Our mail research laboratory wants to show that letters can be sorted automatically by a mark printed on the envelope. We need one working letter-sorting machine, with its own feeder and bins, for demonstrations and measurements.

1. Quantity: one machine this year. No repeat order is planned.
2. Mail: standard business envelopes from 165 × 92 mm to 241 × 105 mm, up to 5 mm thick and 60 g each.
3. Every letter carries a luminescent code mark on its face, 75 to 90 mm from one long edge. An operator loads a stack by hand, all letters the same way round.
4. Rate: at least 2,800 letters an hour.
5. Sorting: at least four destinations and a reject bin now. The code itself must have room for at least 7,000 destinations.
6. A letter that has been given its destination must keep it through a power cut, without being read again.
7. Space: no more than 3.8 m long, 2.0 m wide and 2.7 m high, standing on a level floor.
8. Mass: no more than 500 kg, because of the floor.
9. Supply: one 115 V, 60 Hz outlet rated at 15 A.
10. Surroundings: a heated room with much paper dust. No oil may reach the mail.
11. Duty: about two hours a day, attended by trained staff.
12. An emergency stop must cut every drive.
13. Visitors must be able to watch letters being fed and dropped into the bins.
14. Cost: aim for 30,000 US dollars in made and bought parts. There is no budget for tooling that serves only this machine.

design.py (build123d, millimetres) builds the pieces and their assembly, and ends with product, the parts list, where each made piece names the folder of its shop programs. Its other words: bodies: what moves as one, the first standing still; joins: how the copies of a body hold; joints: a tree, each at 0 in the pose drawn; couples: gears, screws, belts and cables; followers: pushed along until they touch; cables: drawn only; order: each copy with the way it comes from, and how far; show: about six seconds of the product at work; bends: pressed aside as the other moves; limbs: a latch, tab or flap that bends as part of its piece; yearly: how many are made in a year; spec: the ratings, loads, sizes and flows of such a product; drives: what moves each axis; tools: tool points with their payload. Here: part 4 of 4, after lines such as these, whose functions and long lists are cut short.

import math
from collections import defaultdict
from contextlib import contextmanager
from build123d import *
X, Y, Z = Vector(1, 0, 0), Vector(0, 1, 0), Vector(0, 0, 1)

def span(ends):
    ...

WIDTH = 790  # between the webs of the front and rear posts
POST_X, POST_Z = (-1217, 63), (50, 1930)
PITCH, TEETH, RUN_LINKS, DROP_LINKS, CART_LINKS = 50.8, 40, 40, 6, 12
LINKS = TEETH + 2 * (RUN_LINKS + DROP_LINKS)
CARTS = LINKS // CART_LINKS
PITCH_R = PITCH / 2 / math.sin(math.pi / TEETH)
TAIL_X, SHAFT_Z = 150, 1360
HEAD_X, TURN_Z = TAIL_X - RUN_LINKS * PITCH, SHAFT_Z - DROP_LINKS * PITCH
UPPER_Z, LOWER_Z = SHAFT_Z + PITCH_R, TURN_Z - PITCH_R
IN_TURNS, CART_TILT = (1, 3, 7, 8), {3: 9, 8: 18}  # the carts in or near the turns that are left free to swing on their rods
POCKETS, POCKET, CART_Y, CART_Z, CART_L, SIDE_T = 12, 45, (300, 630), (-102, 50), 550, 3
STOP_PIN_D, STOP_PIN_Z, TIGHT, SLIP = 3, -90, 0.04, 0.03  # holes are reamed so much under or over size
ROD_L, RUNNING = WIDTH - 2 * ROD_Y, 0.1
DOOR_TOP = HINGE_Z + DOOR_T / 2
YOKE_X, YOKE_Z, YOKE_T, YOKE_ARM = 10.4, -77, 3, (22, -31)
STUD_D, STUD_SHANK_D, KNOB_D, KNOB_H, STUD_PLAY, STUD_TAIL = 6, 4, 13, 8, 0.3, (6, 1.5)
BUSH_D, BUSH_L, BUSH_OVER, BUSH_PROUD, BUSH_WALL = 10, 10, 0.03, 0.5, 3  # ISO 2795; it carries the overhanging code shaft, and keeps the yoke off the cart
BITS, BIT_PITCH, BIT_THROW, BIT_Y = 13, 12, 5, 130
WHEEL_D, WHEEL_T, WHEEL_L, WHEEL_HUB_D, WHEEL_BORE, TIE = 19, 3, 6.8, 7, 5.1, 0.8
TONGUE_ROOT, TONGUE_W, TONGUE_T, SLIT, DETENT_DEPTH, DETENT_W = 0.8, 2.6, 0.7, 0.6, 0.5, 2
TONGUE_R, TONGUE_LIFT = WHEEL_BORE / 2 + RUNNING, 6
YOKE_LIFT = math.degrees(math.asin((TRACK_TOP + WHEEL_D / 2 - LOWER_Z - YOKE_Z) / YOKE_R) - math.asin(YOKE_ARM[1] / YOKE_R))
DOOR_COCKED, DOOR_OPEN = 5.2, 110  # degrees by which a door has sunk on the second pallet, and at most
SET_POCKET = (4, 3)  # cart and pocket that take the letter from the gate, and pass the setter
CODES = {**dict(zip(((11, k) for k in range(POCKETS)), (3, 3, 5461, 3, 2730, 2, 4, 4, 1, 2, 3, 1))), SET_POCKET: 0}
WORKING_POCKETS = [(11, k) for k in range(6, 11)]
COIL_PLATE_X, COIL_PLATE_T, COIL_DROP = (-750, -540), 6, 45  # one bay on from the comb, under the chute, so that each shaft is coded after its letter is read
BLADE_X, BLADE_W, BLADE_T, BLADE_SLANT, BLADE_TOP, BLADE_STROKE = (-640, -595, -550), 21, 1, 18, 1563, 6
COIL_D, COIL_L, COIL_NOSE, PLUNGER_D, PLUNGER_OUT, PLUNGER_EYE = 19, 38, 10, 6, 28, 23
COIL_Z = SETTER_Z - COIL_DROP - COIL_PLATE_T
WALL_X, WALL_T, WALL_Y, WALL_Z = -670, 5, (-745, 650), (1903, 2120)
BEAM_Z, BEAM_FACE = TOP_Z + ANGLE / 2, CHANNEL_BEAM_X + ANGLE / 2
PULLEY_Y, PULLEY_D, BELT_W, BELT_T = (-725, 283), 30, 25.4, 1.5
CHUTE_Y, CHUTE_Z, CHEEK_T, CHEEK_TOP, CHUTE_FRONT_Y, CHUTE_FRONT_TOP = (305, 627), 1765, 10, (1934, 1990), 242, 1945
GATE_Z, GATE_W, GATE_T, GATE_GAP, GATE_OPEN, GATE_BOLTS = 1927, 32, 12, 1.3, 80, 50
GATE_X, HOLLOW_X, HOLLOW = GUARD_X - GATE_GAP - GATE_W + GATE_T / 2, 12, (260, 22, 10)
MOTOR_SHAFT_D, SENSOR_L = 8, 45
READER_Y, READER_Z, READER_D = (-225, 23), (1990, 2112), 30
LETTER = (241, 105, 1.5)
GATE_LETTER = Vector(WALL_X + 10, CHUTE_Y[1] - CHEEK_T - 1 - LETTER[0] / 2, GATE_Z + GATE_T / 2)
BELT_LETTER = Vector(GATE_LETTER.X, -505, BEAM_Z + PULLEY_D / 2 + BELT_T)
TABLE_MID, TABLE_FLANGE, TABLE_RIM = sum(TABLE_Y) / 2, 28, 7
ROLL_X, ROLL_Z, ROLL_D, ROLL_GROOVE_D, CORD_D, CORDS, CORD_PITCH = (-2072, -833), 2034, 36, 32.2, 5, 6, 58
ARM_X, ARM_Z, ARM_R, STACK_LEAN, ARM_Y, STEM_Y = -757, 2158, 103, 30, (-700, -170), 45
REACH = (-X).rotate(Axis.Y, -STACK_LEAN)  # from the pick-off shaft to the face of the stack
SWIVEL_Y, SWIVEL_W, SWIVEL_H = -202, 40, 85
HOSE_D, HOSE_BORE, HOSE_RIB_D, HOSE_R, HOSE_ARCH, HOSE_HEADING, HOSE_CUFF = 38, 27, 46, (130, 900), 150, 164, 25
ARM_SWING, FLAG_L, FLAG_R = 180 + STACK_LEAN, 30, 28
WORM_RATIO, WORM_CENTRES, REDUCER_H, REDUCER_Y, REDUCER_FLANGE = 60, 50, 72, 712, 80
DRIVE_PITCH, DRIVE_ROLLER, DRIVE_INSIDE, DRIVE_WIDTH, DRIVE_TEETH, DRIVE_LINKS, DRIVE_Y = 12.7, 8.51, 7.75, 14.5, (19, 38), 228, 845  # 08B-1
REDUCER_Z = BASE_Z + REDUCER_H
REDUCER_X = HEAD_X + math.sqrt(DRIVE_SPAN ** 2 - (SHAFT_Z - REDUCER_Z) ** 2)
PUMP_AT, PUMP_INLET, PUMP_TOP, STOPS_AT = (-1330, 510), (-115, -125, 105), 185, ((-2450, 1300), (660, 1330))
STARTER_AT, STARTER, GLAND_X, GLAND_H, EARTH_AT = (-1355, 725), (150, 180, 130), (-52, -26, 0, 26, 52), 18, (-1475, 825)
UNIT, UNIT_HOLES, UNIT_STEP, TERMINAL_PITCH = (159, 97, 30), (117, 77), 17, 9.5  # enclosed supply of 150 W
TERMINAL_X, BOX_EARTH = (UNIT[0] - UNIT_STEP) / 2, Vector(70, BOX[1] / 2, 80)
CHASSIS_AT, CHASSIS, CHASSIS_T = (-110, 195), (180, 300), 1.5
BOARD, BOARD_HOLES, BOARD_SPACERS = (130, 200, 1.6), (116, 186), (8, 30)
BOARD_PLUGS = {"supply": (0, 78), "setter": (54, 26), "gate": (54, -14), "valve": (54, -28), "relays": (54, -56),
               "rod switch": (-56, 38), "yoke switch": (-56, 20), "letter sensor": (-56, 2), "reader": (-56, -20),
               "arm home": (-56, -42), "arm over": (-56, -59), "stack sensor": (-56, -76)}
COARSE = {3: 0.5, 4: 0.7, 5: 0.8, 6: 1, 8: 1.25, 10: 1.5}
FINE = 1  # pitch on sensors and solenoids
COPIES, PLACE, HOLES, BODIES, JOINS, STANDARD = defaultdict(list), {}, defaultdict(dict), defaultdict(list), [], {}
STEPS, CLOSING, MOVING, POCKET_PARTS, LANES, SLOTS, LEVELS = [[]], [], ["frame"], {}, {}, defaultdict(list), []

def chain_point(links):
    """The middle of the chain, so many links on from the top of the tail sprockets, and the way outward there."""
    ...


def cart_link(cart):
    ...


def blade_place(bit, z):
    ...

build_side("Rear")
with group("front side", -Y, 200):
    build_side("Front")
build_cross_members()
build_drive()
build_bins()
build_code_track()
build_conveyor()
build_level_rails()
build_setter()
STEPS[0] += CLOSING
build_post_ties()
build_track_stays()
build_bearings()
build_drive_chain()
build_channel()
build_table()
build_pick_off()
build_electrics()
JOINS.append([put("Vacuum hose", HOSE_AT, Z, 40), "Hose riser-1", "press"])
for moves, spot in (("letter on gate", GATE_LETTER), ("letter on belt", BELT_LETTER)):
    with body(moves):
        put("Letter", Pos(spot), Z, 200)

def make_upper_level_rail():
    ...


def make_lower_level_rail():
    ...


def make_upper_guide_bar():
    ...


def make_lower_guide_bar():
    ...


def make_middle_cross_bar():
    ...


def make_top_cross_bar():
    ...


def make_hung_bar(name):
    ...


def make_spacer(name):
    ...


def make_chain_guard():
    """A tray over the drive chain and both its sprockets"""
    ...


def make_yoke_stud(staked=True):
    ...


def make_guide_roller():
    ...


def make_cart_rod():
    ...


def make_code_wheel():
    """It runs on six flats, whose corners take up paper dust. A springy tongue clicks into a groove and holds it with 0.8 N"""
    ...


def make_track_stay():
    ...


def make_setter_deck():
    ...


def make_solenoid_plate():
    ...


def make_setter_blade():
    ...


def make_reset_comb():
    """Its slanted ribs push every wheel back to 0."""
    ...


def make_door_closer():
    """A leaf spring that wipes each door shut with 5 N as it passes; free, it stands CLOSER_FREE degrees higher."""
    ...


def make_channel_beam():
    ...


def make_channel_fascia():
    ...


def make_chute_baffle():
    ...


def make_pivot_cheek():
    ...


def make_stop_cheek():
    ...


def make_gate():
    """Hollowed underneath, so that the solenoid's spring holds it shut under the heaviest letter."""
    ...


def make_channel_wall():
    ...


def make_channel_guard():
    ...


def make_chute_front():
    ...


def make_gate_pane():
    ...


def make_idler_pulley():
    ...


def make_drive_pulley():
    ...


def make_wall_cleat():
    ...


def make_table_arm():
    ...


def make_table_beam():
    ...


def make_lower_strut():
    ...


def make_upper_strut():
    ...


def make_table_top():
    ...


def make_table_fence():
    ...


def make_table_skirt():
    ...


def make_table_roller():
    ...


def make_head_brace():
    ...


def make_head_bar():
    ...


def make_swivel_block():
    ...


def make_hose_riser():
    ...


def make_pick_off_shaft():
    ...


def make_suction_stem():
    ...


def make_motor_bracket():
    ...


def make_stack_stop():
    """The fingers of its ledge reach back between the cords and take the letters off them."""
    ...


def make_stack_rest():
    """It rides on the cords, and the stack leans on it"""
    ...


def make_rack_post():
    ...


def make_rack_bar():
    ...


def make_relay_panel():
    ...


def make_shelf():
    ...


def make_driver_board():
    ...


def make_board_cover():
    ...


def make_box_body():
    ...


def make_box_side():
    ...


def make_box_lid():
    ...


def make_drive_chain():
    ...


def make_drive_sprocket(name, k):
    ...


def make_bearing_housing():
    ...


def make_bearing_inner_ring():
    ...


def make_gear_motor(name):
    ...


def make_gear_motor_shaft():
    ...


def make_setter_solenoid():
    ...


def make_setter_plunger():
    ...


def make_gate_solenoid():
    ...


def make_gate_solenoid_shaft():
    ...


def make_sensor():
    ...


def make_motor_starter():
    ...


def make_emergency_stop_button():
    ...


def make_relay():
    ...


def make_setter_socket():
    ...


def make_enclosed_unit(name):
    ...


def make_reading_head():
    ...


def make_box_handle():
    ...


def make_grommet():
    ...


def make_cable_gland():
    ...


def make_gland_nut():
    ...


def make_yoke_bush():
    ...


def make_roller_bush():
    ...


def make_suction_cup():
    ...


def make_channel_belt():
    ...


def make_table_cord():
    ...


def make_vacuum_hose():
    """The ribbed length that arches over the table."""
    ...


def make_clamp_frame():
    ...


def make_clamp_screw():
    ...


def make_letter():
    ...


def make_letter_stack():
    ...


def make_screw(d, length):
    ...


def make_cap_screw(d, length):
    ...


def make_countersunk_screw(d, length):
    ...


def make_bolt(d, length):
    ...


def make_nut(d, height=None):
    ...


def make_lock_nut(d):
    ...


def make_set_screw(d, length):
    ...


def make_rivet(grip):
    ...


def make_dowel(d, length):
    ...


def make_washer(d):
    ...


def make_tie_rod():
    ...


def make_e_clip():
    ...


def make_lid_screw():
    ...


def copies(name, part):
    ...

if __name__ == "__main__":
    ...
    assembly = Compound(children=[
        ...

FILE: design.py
        *copies("Yoke bush", make_yoke_bush()),  # Yoke bush
        *copies("Yoke stud", make_yoke_stud()),  # Yoke stud
        *copies("Cart rod", make_cart_rod()),  # Cart rod
        *copies("Guide roller", make_guide_roller()),  # Guide roller
        *copies("Code wheel", make_code_wheel()),  # Code wheel
        *copies("Upper level rail", make_upper_level_rail()),  # Upper level rail
        *copies("Upper guide bar", make_upper_guide_bar()),  # Upper guide bar
        *copies("Lower level rail", make_lower_level_rail()),  # Lower level rail
        *copies("Lower guide bar", make_lower_guide_bar()),  # Lower guide bar
        *copies("Setter deck", make_setter_deck()),  # Setter deck
        *copies("Reset comb", make_reset_comb()),  # Reset comb
        *copies("Left setter bearer", make_hung_bar("Left setter bearer")),  # Left setter bearer
        *copies("Right setter bearer", make_hung_bar("Right setter bearer")),  # Right setter bearer
        *copies("Door closer", make_door_closer()),  # Door closer
        *copies("Setter pillar", make_spacer("Setter pillar")),  # Setter pillar
        *copies("Solenoid plate", make_solenoid_plate()),  # Solenoid plate
        *copies("Setter solenoid", make_setter_solenoid()),  # Setter solenoid
        *copies("Setter plunger", make_setter_plunger()),  # Setter plunger
        *copies("Setter blade", make_setter_blade()),  # Setter blade
        *copies("Setter socket", make_setter_socket()),  # Setter socket
        *copies("Middle cross bar", make_middle_cross_bar()),  # Middle cross bar
        *copies("Top cross bar", make_top_cross_bar()),  # Top cross bar
        *copies("Stay spacer", make_spacer("Stay spacer")),  # Stay spacer
        *copies("Track stay", make_track_stay()),  # Track stay
        *copies("Bearing housing", make_bearing_housing()),  # Bearing housing
        *copies("Bearing inner ring", make_bearing_inner_ring()),  # Bearing inner ring
        *copies("Small drive sprocket", make_drive_sprocket("Small drive sprocket", 0)),  # Small drive sprocket
        *copies("Large drive sprocket", make_drive_sprocket("Large drive sprocket", 1)),  # Large drive sprocket
        *copies("Drive chain", make_drive_chain()),  # Drive chain
        *copies("Chain guard post", make_spacer("Chain guard post")),  # Chain guard post
        *copies("Chain guard", make_chain_guard()),  # Chain guard
        *copies("Channel beam", make_channel_beam()),  # Channel beam
        *copies("Channel fascia", make_channel_fascia()),  # Channel fascia
        *copies("Crush sleeve", make_spacer("Crush sleeve")),  # Crush sleeve
        *copies("Chute baffle", make_chute_baffle()),  # Chute baffle
        *copies("Stop cheek", make_stop_cheek()),  # Stop cheek
        *copies("Gate solenoid", make_gate_solenoid()),  # Gate solenoid
        *copies("Gate solenoid shaft", make_gate_solenoid_shaft()),  # Gate solenoid shaft
        *copies("Gate", make_gate()),  # Gate
        *copies("Pivot cheek", make_pivot_cheek()),  # Pivot cheek
        *copies("Wall spacer", make_spacer("Wall spacer")),  # Wall spacer
        *copies("Channel wall", make_channel_wall()),  # Channel wall
        *copies("Wall cleat", make_wall_cleat()),  # Wall cleat
        *copies("Letter sensor", make_sensor()),  # Letter sensor
        *copies("Reading head", make_reading_head()),  # Reading head
        *copies("Guard spacer", make_spacer("Guard spacer")),  # Guard spacer
        *copies("Idler pulley", make_idler_pulley()),  # Idler pulley
        *copies("Chute front", make_chute_front()),  # Chute front
        *copies("Belt motor", make_gear_motor("Belt motor")),  # Belt motor
        *copies("Belt motor shaft", make_gear_motor_shaft()),  # Belt motor shaft
        *copies("Drive pulley", make_drive_pulley()),  # Drive pulley
        *copies("Channel belt", make_channel_belt()),  # Channel belt
        *copies("Gate pane", make_gate_pane()),  # Gate pane
        *copies("Washer M4", make_washer(4)),  # Washer M4
        *copies("Channel guard", make_channel_guard()),  # Channel guard
        *copies("Washer M6", make_washer(6)),  # Washer M6
        *copies("Table arm", make_table_arm()),  # Table arm
        *copies("Table beam", make_table_beam()),  # Table beam
        *copies("Lower strut", make_lower_strut()),  # Lower strut
        *copies("Upper strut", make_upper_strut()),  # Upper strut
        *copies("Table top", make_table_top()),  # Table top
        *copies("Table fence", make_table_fence()),  # Table fence
        *copies("Roller bush", make_roller_bush()),  # Roller bush
        *copies("Table roller", make_table_roller()),  # Table roller
        *copies("Table skirt", make_table_skirt()),  # Table skirt
        *copies("Stack motor", make_gear_motor("Stack motor")),  # Stack motor
        *copies("Stack motor shaft", make_gear_motor_shaft()),  # Stack motor shaft
        *copies("Table cord", make_table_cord()),  # Table cord
        *copies("Clamp frame", make_clamp_frame()),  # Clamp frame
        *copies("Clamp screw", make_clamp_screw()),  # Clamp screw
        *copies("Head brace", make_head_brace()),  # Head brace
        *copies("Head bar", make_head_bar()),  # Head bar
        *copies("Swivel block", make_swivel_block()),  # Swivel block
        *copies("Hose riser", make_hose_riser()),  # Hose riser
        *copies("Pick-off shaft", make_pick_off_shaft()),  # Pick-off shaft
        *copies("Suction stem", make_suction_stem()),  # Suction stem
        *copies("Suction cup", make_suction_cup()),  # Suction cup
        *copies("Motor bracket", make_motor_bracket()),  # Motor bracket
        *copies("Pick-off motor", make_gear_motor("Pick-off motor")),  # Pick-off motor
        *copies("Pick-off motor shaft", make_gear_motor_shaft()),  # Pick-off motor shaft
        *copies("Stack stop", make_stack_stop()),  # Stack stop
        *copies("Head tie", make_spacer("Head tie")),  # Head tie
        *copies("Letter", make_letter()),  # Letter
        *copies("Letter stack", make_letter_stack()),  # Letter stack
        *copies("Stack rest", make_stack_rest()),  # Stack rest
        *copies("Motor starter", make_motor_starter()),  # Motor starter
        *copies("Emergency stop button", make_emergency_stop_button()),  # Emergency stop button
        *copies("Rack post", make_rack_post()),  # Rack post
        *copies("Rack bar", make_rack_bar()),  # Rack bar
        *copies("Relay panel", make_relay_panel()),  # Relay panel
        *copies("Relay", make_relay()),  # Relay
        *copies("Shelf", make_shelf()),  # Shelf
        *copies("Board spacer", make_spacer("Board spacer")),  # Board spacer
        *copies("Driver board", make_driver_board()),  # Driver board
        *copies("Cover spacer", make_spacer("Cover spacer")),  # Cover spacer
        *copies("Board cover", make_board_cover()),  # Board cover
        *copies("Box body", make_box_body()),  # Box body
        *copies("Box side", make_box_side()),  # Box side
        *copies("Grommet", make_grommet()),  # Grommet
        *copies("Cable gland", make_cable_gland()),  # Cable gland
        *copies("Gland nut", make_gland_nut()),  # Gland nut
        *copies("Power supply", make_enclosed_unit("Power supply")),  # Power supply
        *copies("Reader amplifier", make_enclosed_unit("Reader amplifier")),  # Reader amplifier
        *copies("Box lid", make_box_lid()),  # Box lid
        *copies("Box handle", make_box_handle()),  # Box handle
        *copies("Vacuum hose", make_vacuum_hose()),  # Vacuum hose
        *copies("Blade pin", make_dowel(2, 6)),  # Blade pin
        *copies("Bolt M6x10", make_bolt(6, 10)),  # Bolt M6x10
        *copies("Bolt M6x12", make_bolt(6, 12)),  # Bolt M6x12
        *copies("Bolt M6x16", make_bolt(6, 16)),  # Bolt M6x16
        *copies("Bolt M6x20", make_bolt(6, 20)),  # Bolt M6x20
        *copies("Bolt M8x16", make_bolt(8, 16)),  # Bolt M8x16
        *copies("Bolt M8x30", make_bolt(8, 30)),  # Bolt M8x30
        *copies("Bolt M10x40", make_bolt(10, 40)),  # Bolt M10x40
        *copies("Cap screw M3x50", make_cap_screw(3, 50)),  # Cap screw M3x50
        *copies("Cap screw M6x90", make_cap_screw(6, 90)),  # Cap screw M6x90
        *copies("Cap screw M6x110", make_cap_screw(6, 110)),  # Cap screw M6x110
        *copies("Cap screw M6x120", make_cap_screw(6, 120)),  # Cap screw M6x120
        *copies("Countersunk screw M4x8", make_countersunk_screw(4, 8)),  # Countersunk screw M4x8
        *copies("E-clip", make_e_clip()),  # E-clip
        *copies("Gate pin", make_dowel(5, 20)),  # Gate pin
        *copies("Lid screw", make_lid_screw()),  # Lid screw
        *copies("Lock nut M6", make_lock_nut(6)),  # Lock nut M6
        *copies("Lock nut M8", make_lock_nut(8)),  # Lock nut M8
        *copies("Lock nut M10", make_lock_nut(10)),  # Lock nut M10
        *copies("Nut M3", make_nut(3)),  # Nut M3
        *copies("Nut M4", make_nut(4)),  # Nut M4
        *copies("Nut M6", make_nut(6)),  # Nut M6
        *copies("Nut M10", make_nut(10)),  # Nut M10
        *copies("Rivet 3x3", make_rivet(3)),  # Rivet 3x3

        *copies("Rivet 3x3.8", make_rivet(3.8)),  # Rivet 3x3.8
        *copies("Rivet 3x13", make_rivet(13)),  # Rivet 3x13
        *copies("Roller journal", make_dowel(8, 30)),  # Roller journal
        *copies("Screw M3x8", make_screw(3, 8)),  # Screw M3x8
        *copies("Screw M4x8", make_screw(4, 8)),  # Screw M4x8
        *copies("Screw M4x10", make_screw(4, 10)),  # Screw M4x10
        *copies("Screw M4x12", make_screw(4, 12)),  # Screw M4x12
        *copies("Screw M4x16", make_screw(4, 16)),  # Screw M4x16
        *copies("Screw M6x12", make_screw(6, 12)),  # Screw M6x12
        *copies("Screw M6x16", make_screw(6, 16)),  # Screw M6x16
        *copies("Screw M6x20", make_screw(6, 20)),  # Screw M6x20
        *copies("Screw M6x25", make_screw(6, 25)),  # Screw M6x25
        *copies("Screw M6x30", make_screw(6, 30)),  # Screw M6x30
        *copies("Screw M6x50", make_screw(6, 50)),  # Screw M6x50
        *copies("Screw M6x60", make_screw(6, 60)),  # Screw M6x60
        *copies("Screw M6x65", make_screw(6, 65)),  # Screw M6x65
        *copies("Set screw M3x4", make_set_screw(3, 4)),  # Set screw M3x4
        *copies("Set screw M4x5", make_set_screw(4, 5)),  # Set screw M4x5
        *copies("Set screw M4x30", make_set_screw(4, 30)),  # Set screw M4x30
        *copies("Set screw M6x6", make_set_screw(6, 6)),  # Set screw M6x6
        *copies("Shaft plug", make_dowel(8, 10)),  # Shaft plug
        *copies("Tie rod", make_tie_rod()),  # Tie rod
    ])


# ======== Materials and bought units ========

def thread(d, start, end, male=True, pitch=None):
    return {"male": male, "d": d, "pitch": pitch or COARSE[d], "from": list(start), "to": list(end)}


def bought(name, designation, grams, finish, material="steel", threads=(), **more):
    tapped = [thread(h["d"], h["at"], Vector(h["at"]) + Vector(h["along"]) * h["depth"], False) for h in HOLES[name].values() if h["kind"] == "tapped"]
    PIECES[name] = {"bought": designation, "grams": grams, "finish": finish, "material": material, "threads": [*threads, *tapped], **more}


def made(material, finish, *names, **more):
    for name in names:
        tapped = [thread(h["d"], h["at"], Vector(h["at"]) + Vector(h["along"]) * h["depth"], False, FINE if h["kind"] == "fine" else None)
                  for h in HOLES[name].values() if h["kind"] in ("tapped", "fine")]
        PIECES[name] = {"folder": name.lower().replace(" ", "_").replace("-", "_"), "material": material, "finish": finish, "threads": tapped, **more}


PIECES = dict(STANDARD)
for unit, finish, *parts in (
    ("flanged bearing unit UCF205", "blackened steel", ("Bearing housing", 745), ("Bearing inner ring", 86)),
    ("brake motor IEC 71 B14, 230 V three-phase 370 W 1725 rpm, brake 5 N m", "dark grey paint", ("Conveyor motor", 6300), ("Conveyor motor rotor", 1900)),
    ("worm gearbox size 50, 60:1, with feet and slip clutch 65 N m", "dark grey paint", ("Worm reducer", 2900), ("Reducer output shaft", 1400), ("Reducer worm", 450)),
    ("worm gear motor 24 V 400 rpm, 0.18 N m, 58 x 40, suppressed", "zinc steel", ("Belt motor", 390), ("Belt motor shaft", 19)),
    ("worm gear motor 24 V 10 rpm, 3.5 N m, 58 x 40, suppressed", "blackened steel", ("Stack motor", 390), ("Stack motor shaft", 19)),
    ("worm gear motor 24 V 100 rpm, 0.65 N m, 58 x 40, suppressed", "blackened steel", ("Pick-off motor", 390), ("Pick-off motor shaft", 19)),
    ("tubular push solenoid 24 V 3 W, 19 x 38, stroke 6", "zinc steel", ("Setter solenoid", 65), ("Setter plunger", 15)),
    ("rotary solenoid 24 V 20 W, 0.15 N m, with return spring 0.09 N m", "blackened steel", ("Gate solenoid", 200), ("Gate solenoid shaft", 25)),
):
    for part_name, part_grams in parts:
        bought(part_name, unit, part_grams, finish)
PIECES["Setter solenoid"]["threads"] = [thread(COIL_NOSE, (0, 0, 0), (0, 0, COIL_PLATE_T), pitch=FINE)]
SENSOR_THREAD = [thread(8, (0, 0, 0), (0, 0, -SENSOR_L), pitch=FINE)]
bought("Conveyor chain", f"hollow pin roller chain C2082HP, matched pair of {LINKS} links", 33000, "blackened steel")
bought("Drive chain", f"roller chain 08B-1, {DRIVE_LINKS} links", 2000, "blackened steel")
bought("Small drive sprocket", "sprocket 08B-1, 19 teeth, bore 25 with keyway", 560, "blackened steel")
bought("Large drive sprocket", "sprocket 08B-1, 38 teeth, bore 25 with keyway", 1380, "blackened steel")
bought("Key", "parallel key DIN 6885 A 8x7x25", 10, "steel")
bought("Yoke stop pin", f"spring pin ISO 8752, {STOP_PIN_D} x {SIDE_T + YOKE_T}", 0.2, "blackened steel")
bought("Washer M4", "wide washer ISO 7093, 4.3 x 12 x 1", 0.8, "zinc steel")
bought("Washer M6", "wide washer ISO 7093, 6.4 x 18 x 1.6", 2.8, "zinc steel")
bought("Levelling foot", "levelling foot M10 x 60, base 40", 70, "blackened steel", threads=[thread(10, (0, 0, 14), (0, 0, 74))])
bought("Vacuum pump", "side channel vacuum blower 115 V 200 W, 40 m3/h, 90 mbar, with 24 V release valve", 7000, "dark grey paint")
bought("Vacuum hose", f"ribbed vacuum hose, bore {HOSE_BORE}", 450, "black rubber", "rubber")
bought("Suction cup", "bellows suction cup 20 mm, 1.5 folds, M5 male", 4, "black rubber", "rubber", [thread(5, (0, 0, 0), (0, 0, 4.5))])
bought("Channel belt", f"endless elastic flat belt {BELT_W} x {BELT_T}, fitted with 3% stretch", 95, "black rubber", "rubber")
bought("Table cord", "endless elastic round belt 5 mm, fitted with 5% stretch", 60, "black rubber", "rubber")
bought("Yoke bush", f"oil-soaked sintered bush {STUD_D} x {BUSH_D} x {BUSH_L}", 3.3, "bronze", "bronze")
bought("Roller bush", "sintered flanged bush 8 x 12 x 8", 5, "bronze", "bronze")
bought("Clamp frame", "C-clamp 150 mm", 1200, "black paint", "cast iron", [thread(12, (0, 0, -201), (0, 0, -175), False, 1.75)])
bought("Clamp screw", "C-clamp 150 mm", 110, "blackened steel", threads=[thread(12, (0, 0, -6), (0, 0, -70), pitch=1.75)])
bought("Motor starter", "enclosed starter 115 V 15 A with isolator, fuse, contactor, 0.4 kW inverter with overload trip, and brake output", 2600, "grey paint")
bought("Emergency stop button", "emergency stop switch in a box, 2 NC, 115 V 6 A", 190, "grey plastic", "ABS")
bought("Relay", "flange relay 24 V 1 W, 2 changeover contacts 10 A", 90, "dark grey plastic", "PC")
bought("Power supply", "enclosed power supply 115 V to 24 V 150 W, 6.5 A, 159 x 97 x 30, with fuse", 480, "aluminium", "aluminium")
bought("Reader amplifier", "photocell amplifier 24 V 3 W", 300, "aluminium", "aluminium")
bought("Reading head", "luminescence reading head 24 V 6 W", 900, "black paint", "aluminium")
bought("Proximity switch", "inductive proximity sensor M8 x 1, range 4 mm, 24 V, NPN", 18, "nickel", "brass", SENSOR_THREAD)
bought("Letter sensor", "photoelectric sensor M8 x 1, range set up to 50 mm, 24 V, NPN", 18, "nickel", "brass", SENSOR_THREAD)
bought("Sensor nut", "thin nut M8 x 1", 3, "nickel", "brass", [thread(8, (0, 0, 0), (0, 0, 4), False, FINE)])
bought("Setter socket", "keyed connector, 16 ways, with flange", 25, "black plastic", "PA6")
bought("Grommet", "rubber grommet 14 x 10 x 1", 1, "black rubber", "rubber")
bought("Cable gland", "cable gland M16 x 1.5, cable 4.5 to 10 mm, nylon", 6, "grey plastic", "PA6", [thread(16, (0, 0, 0), (0, 0, -7), pitch=1.5)])
bought("Gland nut", "locknut M16 x 1.5, nylon", 1, "grey plastic", "PA6", [thread(16, (0, 0, 0), (0, 0, 5), False, 1.5)])
bought("Box handle", "bow handle 110 mm, M4", 90, "chrome")
bought("Letter", "letter 241 x 105", 12, "white paper", "paper", prop=True)
bought("Sorted letters", "pile of letters 241 x 105", 240, "white paper", "paper", prop=True)
bought("Letter stack", "stack of letters 241 x 105", 2500, "white paper", "paper", prop=True)
made("mild steel S235", "#55585a paint", "Left post", "Right post", "Foot block")
made("mild steel S235", "blackened steel", "Conveyor sprocket")
made("mild steel S235", "steel", "Chain shoe", "Drive base")
made("steel C45", "steel", "Head shaft", "Tail shaft", "Sprocket hub", "Cart rod")
made("steel DC01", "steel", "Yoke", "Setter blade", "Stack rest")
made("steel DC01", "#9c9e9f paint", "Box body", "Box side", "Box lid")
made("stainless steel 303", "stainless steel", "Code shaft")
made("stainless steel 304", "stainless steel", "Hose riser", "Cart tube")
made("cold-heading steel C10C", "nickel", "Yoke stud", "Roller stud", set=True)
made("brass C360", "brass", "Pick-off shaft", "Suction stem")
made("spring steel", "steel", "Door closer", flexible=True)
made("PA12", "white plastic", "Code wheel")
made("PA12", "white plastic", "Code wheel row", flexible=True)  # its ties and tongues spring; its rims are stiff
made("acetal (POM)", "white plastic", "Cart roller", "Guide roller", "Idler pulley")
made("acrylic", "clear", "Channel guard", "Gate pane")
made("FR4", "green plastic", "Driver board")
made("aluminium 5052-H32", "aluminium", *(name for name in COPIES if name.endswith(("plate", "turn guide", "guide bar")) or name.startswith("Code strip")),
     "Bearing doubler", "Track bracket", "Plate clip", "Cart front side", "Cart rear side", "Cart end wall", "Divider", "Centre divider", "Centre strip", "Door",
     "Bin tray", "Bin wall", "Setter deck", "Channel fascia", "Chute baffle", "Channel wall", "Chute front", "Table top", "Table fence", "Table skirt",
     "Head brace", "Motor bracket", "Stack stop", "Relay panel", "Shelf", "Board cover", "Chain guard")
made("aluminium 6061-T6", "aluminium", *(name for name in COPIES if name not in PIECES))


# ======== Motion ========

def joint(name, kind, moves, at, axis, on="frame", **more):
    JOINTS.append({"name": name, "type": kind, "on": on, "moves": moves, "at": list(at), "axis": list(axis), **more})


def belt(follows, drive, ratio, first, second, band):
    COUPLES.append({"follows": follows, "drive": drive, "ratio": ratio, "between": [first, second], "belt": band})


JOINTS, COUPLES, FOLLOWERS, LIMBS, DRIVES = [], [], [], [], []

# The chains are endless. Each cart's joint is the straight or the turn that it is on, and all of these hold
# together for four links of travel; "conveyor" is cart 7's way round the head shaft. The rods ride in the chains' hollow pins,
# which the couples call a belt; the rollers on the rods and carts turn freely, and have no joints
TRAVEL, MM_A_DEGREE = 4 * 360 / TEETH, PITCH * TEETH / 360
TURNS = {}
for cart in range(1, CARTS + 1):
    start, middle, end = (chain_point(cart_link(cart) + TRAVEL * TEETH / 360 * share)[0] for share in (0, 0.5, 1))
    name = "conveyor" if cart == 7 else f"travel {cart}"
    if cart in IN_TURNS:
        arc = Edge.make_three_point_arc(start, middle, end)
        ratio = TURNS[cart] = PITCH_R / arc.radius
        joint(name, "hinge", f"rod {cart}", arc.arc_center, Y, range=[0, TRAVEL * ratio])
        joint(f"swing {cart}", "hinge", f"cart {cart}", start, Y, f"rod {cart}", slack=True)
    else:
        ratio = MM_A_DEGREE
        joint(name, "slide", f"cart {cart}", start, (end - start).normalized(), range=[0, TRAVEL * ratio])
    if cart != 7:
        shaft_name, sprocket = ("tail shaft", 4) if start.X > 0 else ("head shaft", 2)
        belt(name, shaft_name, ratio, f"Cart rod-{cart}", f"Conveyor sprocket-{sprocket}", "Conveyor chain-1")
for name, at, axis in (("head shaft", (HEAD_X, 0, SHAFT_Z), Y), ("tail shaft", (TAIL_X, 0, SHAFT_Z), Y), ("reducer output", (REDUCER_X, REDUCER_Y, REDUCER_Z), Y),
                       ("motor rotor", (REDUCER_X, REDUCER_Y, REDUCER_Z + WORM_CENTRES), X), ("belt idler", (WALL_X, PULLEY_Y[0], BEAM_Z), -X),
                       ("belt pulley", (WALL_X, PULLEY_Y[1], BEAM_Z), -X), ("table idler", (ROLL_X[0], TABLE_MID, ROLL_Z), Y), ("table roller", (ROLL_X[1], TABLE_MID, ROLL_Z), Y)):
    joint(name, "hinge", name, at, axis)
belt("head shaft", "conveyor", 1, "Conveyor sprocket-1", "Cart rod-7", "Conveyor chain-1")
belt("tail shaft", "head shaft", 1, "Conveyor sprocket-3", "Conveyor sprocket-1", "Conveyor chain-1")
belt("reducer output", "head shaft", DRIVE_TEETH[1] / DRIVE_TEETH[0], "Small drive sprocket-1", "Large drive sprocket-1", "Drive chain-1")
COUPLES.append({"follows": "motor rotor", "drive": "reducer output", "ratio": WORM_RATIO, "between": ["Reducer worm-1", "Reducer output shaft-1"], "unit": True})
belt("belt idler", "belt pulley", 1, "Idler pulley-1", "Drive pulley-1", "Channel belt-1")
belt("table idler", "table roller", 1, "Table roller-1", "Table roller-2", "Table cord-1")
joint("pick-off arm", "hinge", "pick-off arm", (ARM_X, SWIVEL_Y, ARM_Z), Y, range=[0, ARM_SWING])
joint("gate", "hinge", "gate", (GATE_X, CHUTE_Y[1], GATE_Z), Y, range=[0, GATE_OPEN])
for bit in range(BITS):
    joint(f"blade {bit + 1}", "slide", f"blade {bit + 1}", blade_place(bit, COIL_Z).position, Z, range=[0, BLADE_STROKE])
    DRIVES.append({"joint": f"blade {bit + 1}", "by": [f"Setter solenoid-{bit + 1}", f"Setter plunger-{bit + 1}"], "rated": 1, "peak": 2.5, "speed": 120})
    wheel = POCKET_PARTS[SET_POCKET]["wheels"][bit]
    joint(f"wheel {bit + 1}", "slide", f"wheel {bit + 1}", PLACE[wheel].position, Y, f"cart {SET_POCKET[0]}", range=[0, BIT_THROW],  # it also rolls
          holds_by=[wheel, POCKET_PARTS[SET_POCKET]["shaft"]])
    FOLLOWERS.append({"joint": f"wheel {bit + 1}", "between": [wheel, f"Setter blade-{bit + 1}"], "pushed": True})
    root, half = Plane(PLACE[wheel] * Pos(TONGUE_R + TONGUE_T / 2, 0, TONGUE_ROOT)), (TONGUE_W + SLIT) / 2
    LIMBS.append({"name": f"tongue {bit + 1}", "of": wheel, "at": list(root.origin), "axis": list(root.y_dir), "range": [0, TONGUE_LIFT],
                  "box": [[SLIT, -half, TONGUE_ROOT], [TONGUE_R + TONGUE_T + SLIT / 2, half, WHEEL_L + RUNNING]]})
    FOLLOWERS.append({"joint": f"tongue {bit + 1}", "between": [f"tongue {bit + 1}", POCKET_PARTS[SET_POCKET]["shaft"]], "toward": -1})
for cart, k in WORKING_POCKETS:
    parts = POCKET_PARTS[cart, k]
    joint(f"yoke {k + 1}", "hinge", f"yoke {k + 1}", PLACE[parts["yoke"]].position, -Y, f"cart {cart}", range=[0, YOKE_LIFT])
    joint(f"door {k + 1}", "hinge", f"door {k + 1}", PLACE[parts["door"]].position, -Y, f"cart {cart}", range=[-1, DOOR_OPEN])
    FOLLOWERS.append({"joint": f"yoke {k + 1}", "between": [parts["wheels"][2], LANES[2, CODES[cart, k] >> 2 & 1]], "toward": -1})
    FOLLOWERS.append({"joint": f"door {k + 1}", "between": [parts["door"], parts["yoke"], parts["stop"]], "toward": 1, "runs_on": DOOR_OPEN})
LETTER_FALL, LETTER_RUN = GATE_LETTER.Z - UPPER_Z - DOOR_TOP, 680
CUP_FALL = ARM_Z - BELT_LETTER.Z - LETTER[1] + (Vector(ARM_X, TABLE_MID, ARM_Z) - PLACE["Letter-1"].position).dot(Y.cross(REACH))
joint("letter release", "slide", "letter on cups", PLACE["Letter-1"].position, Y.cross(REACH), "pick-off arm", range=[0, CUP_FALL], loose=True, after={"pick-off arm": ARM_SWING})
joint("letter drop", "slide", "letter on gate", GATE_LETTER, -Z, "cart 4", range=[0, LETTER_FALL], loose=True, after={"gate": GATE_OPEN})
joint("letter feed", "slide", "letter on belt", BELT_LETTER, Y, range=[0, LETTER_RUN], loose=True)

# 2.05 N m at 1725 rpm, through the worm (60:1, 58%) and the chain (2:1, 96%), would give 137 N m; the clutch slips at 125
# Their own weight and a letter of 60 g load the pick-off arm with 0.09 N m, the gate with 0.03 N m and a blade with 0.23 N; the pulleys are balanced
DRIVES += [{"joint": "conveyor", "by": ["Conveyor motor-1", "Conveyor motor rotor-1"], "rated": 120, "peak": 125, "speed": 86, "brake": True},
           {"joint": "pick-off arm", "by": ["Pick-off motor-1", "Pick-off motor shaft-1"], "rated": 0.65, "peak": 1.3, "speed": 600},
           {"joint": "belt pulley", "by": ["Belt motor-1", "Belt motor shaft-1"], "rated": 0.18, "peak": 0.36, "speed": 2400},
           {"joint": "table roller", "by": ["Stack motor-1", "Stack motor shaft-1"], "rated": 3.5, "peak": 7, "speed": 60},
           {"joint": "gate", "by": ["Gate solenoid-1", "Gate solenoid shaft-1"], "rated": 0.06, "peak": 0.12, "speed": 1600}]  # the gate's torque is what its spring leaves


# ======== Wiring ========

def cable(d, *points, bend=5, finish="black rubber"):
    """A cable through corner points, rounded by so many diameters."""
    points = [Vector(p) for p in points]
    through = []
    for k, (a, b) in enumerate(zip(points, points[1:])):
        way, cut = (b - a).normalized(), min(bend * d, 0.45 * (b - a).length)
        through += [["frame", list(p), list(way)] for p in (a + way * cut * (k > 0), b - way * cut * (k < len(points) - 2))]
    CABLES.append({"d": d, "finish": finish, "through": through})


def on(copy, *points):
    return [(PLACE[copy] * Pos(p)).position for p in points]


def from_plug(name, lane, end, along=0):
    """From a plug on the driver board, under the cover and out of its front (-1) or rear (1) end."""
    x, y = BOARD_PLUGS[name]
    return on("Driver board-1", (x, y + along, BOARD[2]), (x, y + along, 24), (lane, y + along + end * 40, 24), (lane, end * (CHASSIS[1] / 2 + 20), 24))


def to_terminal(unit, k):
    return on(unit, *((TERMINAL_X, TERMINAL_PITCH * k, z) for z in (50, UNIT_STEP + 2.5)))


def into_box(entry, unit, terminal, aside=0):
    return on(entry, *((aside, 0, z) for z in ((35, -30) if "Grommet" in entry else (70, -50)))) + to_terminal(unit, terminal)


def to_sensor(copy):
    return on(copy, (0, 0, -SENSOR_L - 35), (0, 0, -SENSOR_L - 5))


def to_gear_motor(name):
    return on(f"{name}-1", (-125, 0, -16.5), (-92, 0, -16.5))


def from_relay(k, side):
    return on(f"Relay-{k}", (12 * side, 0, 50), (12 * side, 0, 75 + 6 * k))


def from_starter(k, end):
    """From a gland in the starter's top (1) or bottom (-1)."""
    return on("Motor starter-1", *((GLAND_X[k], -end * (STARTER[1] / 2 + GLAND_H + out), 60) for out in (0, 45)))


CABLES = []
FRONT_DUCT, REAR_DUCT, LOOM_Z = Vector(POST_X[1], -24, 0), Vector(POST_X[0], WIDTH + 24, 0), POST_Z[1] + 35  # in the posts' channels
for d, plug, lane, x, z, tail in ((8, "setter", 66, -14, 1488, [(-740, 60, 1425), *on("Setter socket-1", (0, 0, -60), (0, 0, -18))]),
                                  (4, "yoke switch", -70, 2, 1476, [(-780, 60, 1450), (-815, CART_Y[0], 1450), *on("Proximity switch-2", (55, 0, -66), (0, 0, -50))])):
    cable(d, *from_plug(plug, lane, -1), (-20, -24, LOOM_Z + x), FRONT_DUCT + (x, 0, LOOM_Z + x), FRONT_DUCT + (x, 0, z + 90), FRONT_DUCT + (x, -28, z + 40),
          (0, -52, z), (-60, -8, z), (-750, -8, z), *tail)
for bit in range(BITS):
    for s in (-2, 2):
        lead = on(f"Setter solenoid-{bit + 1}", (s, 0, -COIL_L), (s, 0, s - COIL_L - 25))
        cable(1.5, *lead, *on("Setter socket-1", *((x, 6 * bit - 40, z) for x, z in ((25 - s, s - 55), (25 - s, -12 - s), (7, -12 - s)))))
cable(4, *from_plug("rod switch", -70, 1), (-285, 400, 1915), (-285, 835, 1915), *on("Proximity switch-1", (0, 0, -85), (0, 0, -50)))
cable(6, *from_plug("supply", 0, 1), *into_box("Grommet-2", "Power supply-1", -2))
cable(5, *from_plug("reader", -80, 1), *into_box("Grommet-1", "Reader amplifier-1", -2))
cable(4, *on("Reading head-1", (-20, span(READER_Y), 20), (-20, span(READER_Y) + 40, 20)), (-722, 120, 1950), (-722, 795, 1950), *into_box("Grommet-3", "Reader amplifier-1", 2, 2.4))
cable(4, *from_plug("gate", 30, 1), (-300, 385, 1945), (-600, 690, 1945), *on("Gate solenoid-1", (10, 0, -60), (10, 0, -25)))
cable(4, *from_plug("letter sensor", -40, 1), (-310, 375, 1955), (-600, 700, 1980), (-755, 700, 1980), *to_sensor("Letter sensor-1"))
for k, (plug, y, copy) in enumerate((("arm home", -792, "Proximity switch-3"), ("arm over", -786, "Proximity switch-4"), ("stack sensor", TABLE_MID, "Letter sensor-2"))):
    x, z = -711 - 5 * k, 1960 + 5 * k
    cable(4, *from_plug(plug, -32 + 6 * k, 1), (-310, 381 + 6 * k, z), (-600, 706, z), (x, 706, z), (x, y, z), (x, y, PLACE[copy].position.Z - 25), *to_sensor(copy))
for k in range(1, 7):
    cable(3, *from_plug("relays", 62 + 3.5 * k, 1, 3.81 * (4 - k)), (-90, 405 + 3.5 * k, 1918), (-300 + 3.5 * k, 405 + 3.5 * k, 1925),
          (-560, 720 + 3.5 * k, 1960), (-1000, 720 + 3.5 * k, 1960), *from_relay(k, 1)[::-1])
cable(4, *from_relay(6, -1), (-1000, 803, 1975), (-300, 803, 1965), *into_box("Grommet-3", "Power supply-1", -1, -2.4))
for a, b in ((6, 3), (3, 2), (2, 1)):  # 24 V is looped on to the motors' relays
    cable(4, *on(f"Relay-{a}", (0, -8, 50), (0, -8, 68)), *on(f"Relay-{b}", (0, 8, 68), (0, 8, 50)))
cable(5, *from_relay(1, -1), (-1000, 400, 1870), (-780, 200, 1850), (-630, 200, 1790), *to_gear_motor("Belt motor"))
cable(5, *from_relay(2, -1), (-1100, 420, 1915), (-1100, -480, 1915), (-1060, -560, 1925), *to_gear_motor("Stack motor"))
cable(6, *from_relay(3, -1), (-980, 420, 1880), (-780, 180, 1875), (-615, 215, 1875), (-630, 235, 2040), (-632, 130, 2030), (-632, 60, 1985), (-632, -260, 1965),
      (-630, -800, 1950), (-800, -800, 2040), *to_gear_motor("Pick-off motor"))
for d, x, tail in ((8, 16, [(-300, WIDTH + 40, LOOM_Z - 16), *into_box("Cable gland-1", "Power supply-1", 2)]), (5, 0, [(-1050, WIDTH + 24, 2000), *from_relay(4, -1)[::-1]]),
                   (5, -16, [(-1040, WIDTH + 24, 2020), *from_relay(5, -1)[::-1]]),
                   (6, -27, [(-1122, 770, 1992), (-1120, 740, BEAM_Z), (-1120, -600, BEAM_Z), *on("Emergency stop button-3", (0, -66, 25), (0, -34, 25))])):
    cable(d, *from_starter(3 + x // 16, 1), REAR_DUCT + (x, 36, 960 - x), REAR_DUCT + (x, 0, 1040), REAR_DUCT + (x, 0, LOOM_Z - x), REAR_DUCT + (90, 0, LOOM_Z - x), *tail)
cable(6, *from_starter(0, -1), (-1412, WIDTH + 14, 550), *on("Emergency stop button-1", (0, 750, 11), (0, 34, 25)))
cable(6, *from_starter(4, -1), (-1280, WIDTH + 44, 560), (130, WIDTH + 44, 560), *on("Emergency stop button-2", (0, 770, 11), (0, 34, 25)))
cable(10, *from_starter(3, -1), (-1330, 740, 450), *on("Conveyor motor-1", (0, 190, -95), (0, 112, -95)))
cable(8, *from_starter(2, -1), (-1400, 740, 450), *on("Vacuum pump-1", (50, 0, PUMP_TOP + 90), (50, 0, PUMP_TOP)))
cable(10, *from_starter(1, -1), (STARTER_AT[0] - 36, 940, 500), (STARTER_AT[0] - 36, 940, 6), (STARTER_AT[0] - 200, 1050, 6))
cable(4, *from_starter(0, 1), *((EARTH_AT[0], WIDTH + y, EARTH_AT[1]) for y in (60, 12)), finish="green plastic")
cable(3, *to_terminal("Power supply-1", 1)[::-1], *on("Box body-1", BOX_EARTH - Y * 45, BOX_EARTH - Y * 10), finish="green plastic")
# the plain length of the vacuum hose hangs in a loop to the pump, with the lead of the release valve beside it
ARCH = math.radians(HOSE_ARCH)
HOSE_END = Vector(HOSE_R[0] * (1 - math.cos(ARCH)) + HOSE_R[1] * (1 + math.cos(ARCH)), 0, -span(HOSE_R) * math.sin(ARCH))
cable(HOSE_D, *on("Vacuum hose-1", HOSE_END, HOSE_END - Z * 120), (-1367, -100, 1400), (-1270, -100, 890), (-1205, -200, 390), (-1330, -200, 130), (-1420, -200, 50),
      (-1445, -200, 190), (-1380, -170, 320), (-1440, 100, 235), *on("Vacuum pump-1", Vector(PUMP_INLET) - Y * 150, PUMP_INLET), bend=6)
cable(6, *from_plug("valve", 30, -1), (-120, -12, 1925), (-200, -12, 1852), (-560, -12, 1810), (-1150, -60, 1810), (-1290, -60, 1700), (-1300, -55, 1200), (-1350, -80, 600),
      (-1350, -130, 140), (-1330, 100, 160), (-1310, 380, 370), *on("Vacuum pump-1", (25, 0, PUMP_TOP + 65), (25, 0, PUMP_TOP)), bend=20)



def run_to(mm, seconds, row=None):
    degrees = min(mm / MM_A_DEGREE, TRAVEL)
    share = degrees / TRAVEL
    return {"seconds": seconds, "steady": True, "move": {
        "conveyor": degrees, **{f"swing {cart}": -degrees * ratio for cart, ratio in TURNS.items()},
        **{f"blade {bit + 1}": BLADE_STROKE * (bit % len(BLADE_X) == row) for bit in range(BITS)},
        "gate": 0, "pick-off arm": ARM_SWING * share, "letter feed": LETTER_RUN * share, "belt pulley": math.degrees(2 * LETTER_RUN / (PULLEY_D + BELT_T)) * share}}


product = {
    "name": "Code-wheel letter sorter",
    "yearly": 1,
    "pieces": PIECES,
    "bodies": dict(BODIES),
    "joins": JOINS,
    "joints": JOINTS,
    "couples": COUPLES,
    "followers": FOLLOWERS,
    "limbs": LIMBS,
    "bends": [["Door closer-1", POCKET_PARTS[5, k]["door"]] for k in range(5, 10)],
    "drives": DRIVES,
    "tools": [{"on": "Suction cup-1", "at": list(Vector(ARM_X, TABLE_MID - STEM_Y, ARM_Z) + REACH * ARM_R), "payload_kg": 0.06}],
    # 115 V, 15 A from the mains lead through the starter's isolator and fuse: inverter 9 A, pump 3 A, power supply 2.8 A.
    # 230 V three-phase, 2.5 A from the inverter: the conveyor motor, with its brake on the same cable.
    # Earth goes from the starter to the frame's stud, and in their cables to motor, pump and power supply, and from there to the box's stud.
    # All three stop buttons lie in series with the contactor's coil: any of them cuts the motor, the pump and the 24 V supply, and the brake falls in.
    # 24 V, 6.5 A from the power supply: driver board 3.3 A with all coils on (fuse 4 A); through the relays, belt and pick-off motor 1.2 A each, stack motor 0.5 A.
    # 5 V, 1 A from the converter on the board: Nano, shift registers, and the ferroelectric memory that keeps the codes through a power cut.
    # Board outputs: 13 setter solenoids of 0.125 A by the setter cable and its socket; gate solenoid 0.83 A; release valve 0.125 A; six relay coils.
    # Relays: 1 belt motor, 2 stack motor, 4 conveyor run, 5 pump run; 3 and 6 each switch one lead of the pick-off motor, to run it either way or brake it.
    # Board inputs, each by its own cable: rod and yoke switch, the arm's two switches, letter and stack sensor, and the reading head through its amplifier.
    # The cables are taped to the rails and posts that they follow; the tape is left out
    "cables": CABLES,
    "order": STEPS[0],
    "show": [{"move": {"gate": GATE_OPEN}, "seconds": 0.3},
             {"move": {"letter drop": LETTER_FALL}, "seconds": 0.5},
             run_to(4, 0.15, 0), run_to(43, 0.85, 0), run_to(49, 0.15, 1), run_to(88, 0.85, 1), run_to(94, 0.15, 2), run_to(133, 0.85, 2), run_to(139, 0.15), run_to(204, 1.35),
             {"move": {"letter release": CUP_FALL, "table roller": 30}, "seconds": 0.6}],
    "spec": {"grams": 400000, "volts": 115, "watts": 800,
             "flows": [{"of": "air", "bar": -0.09, "bore": 2, "in": list(*on(f"Suction cup-{k}", (0, 0, -9))), "out": list(*on("Vacuum hose-1", HOSE_END + Z * 10))} for k in (1, 2)]},
}
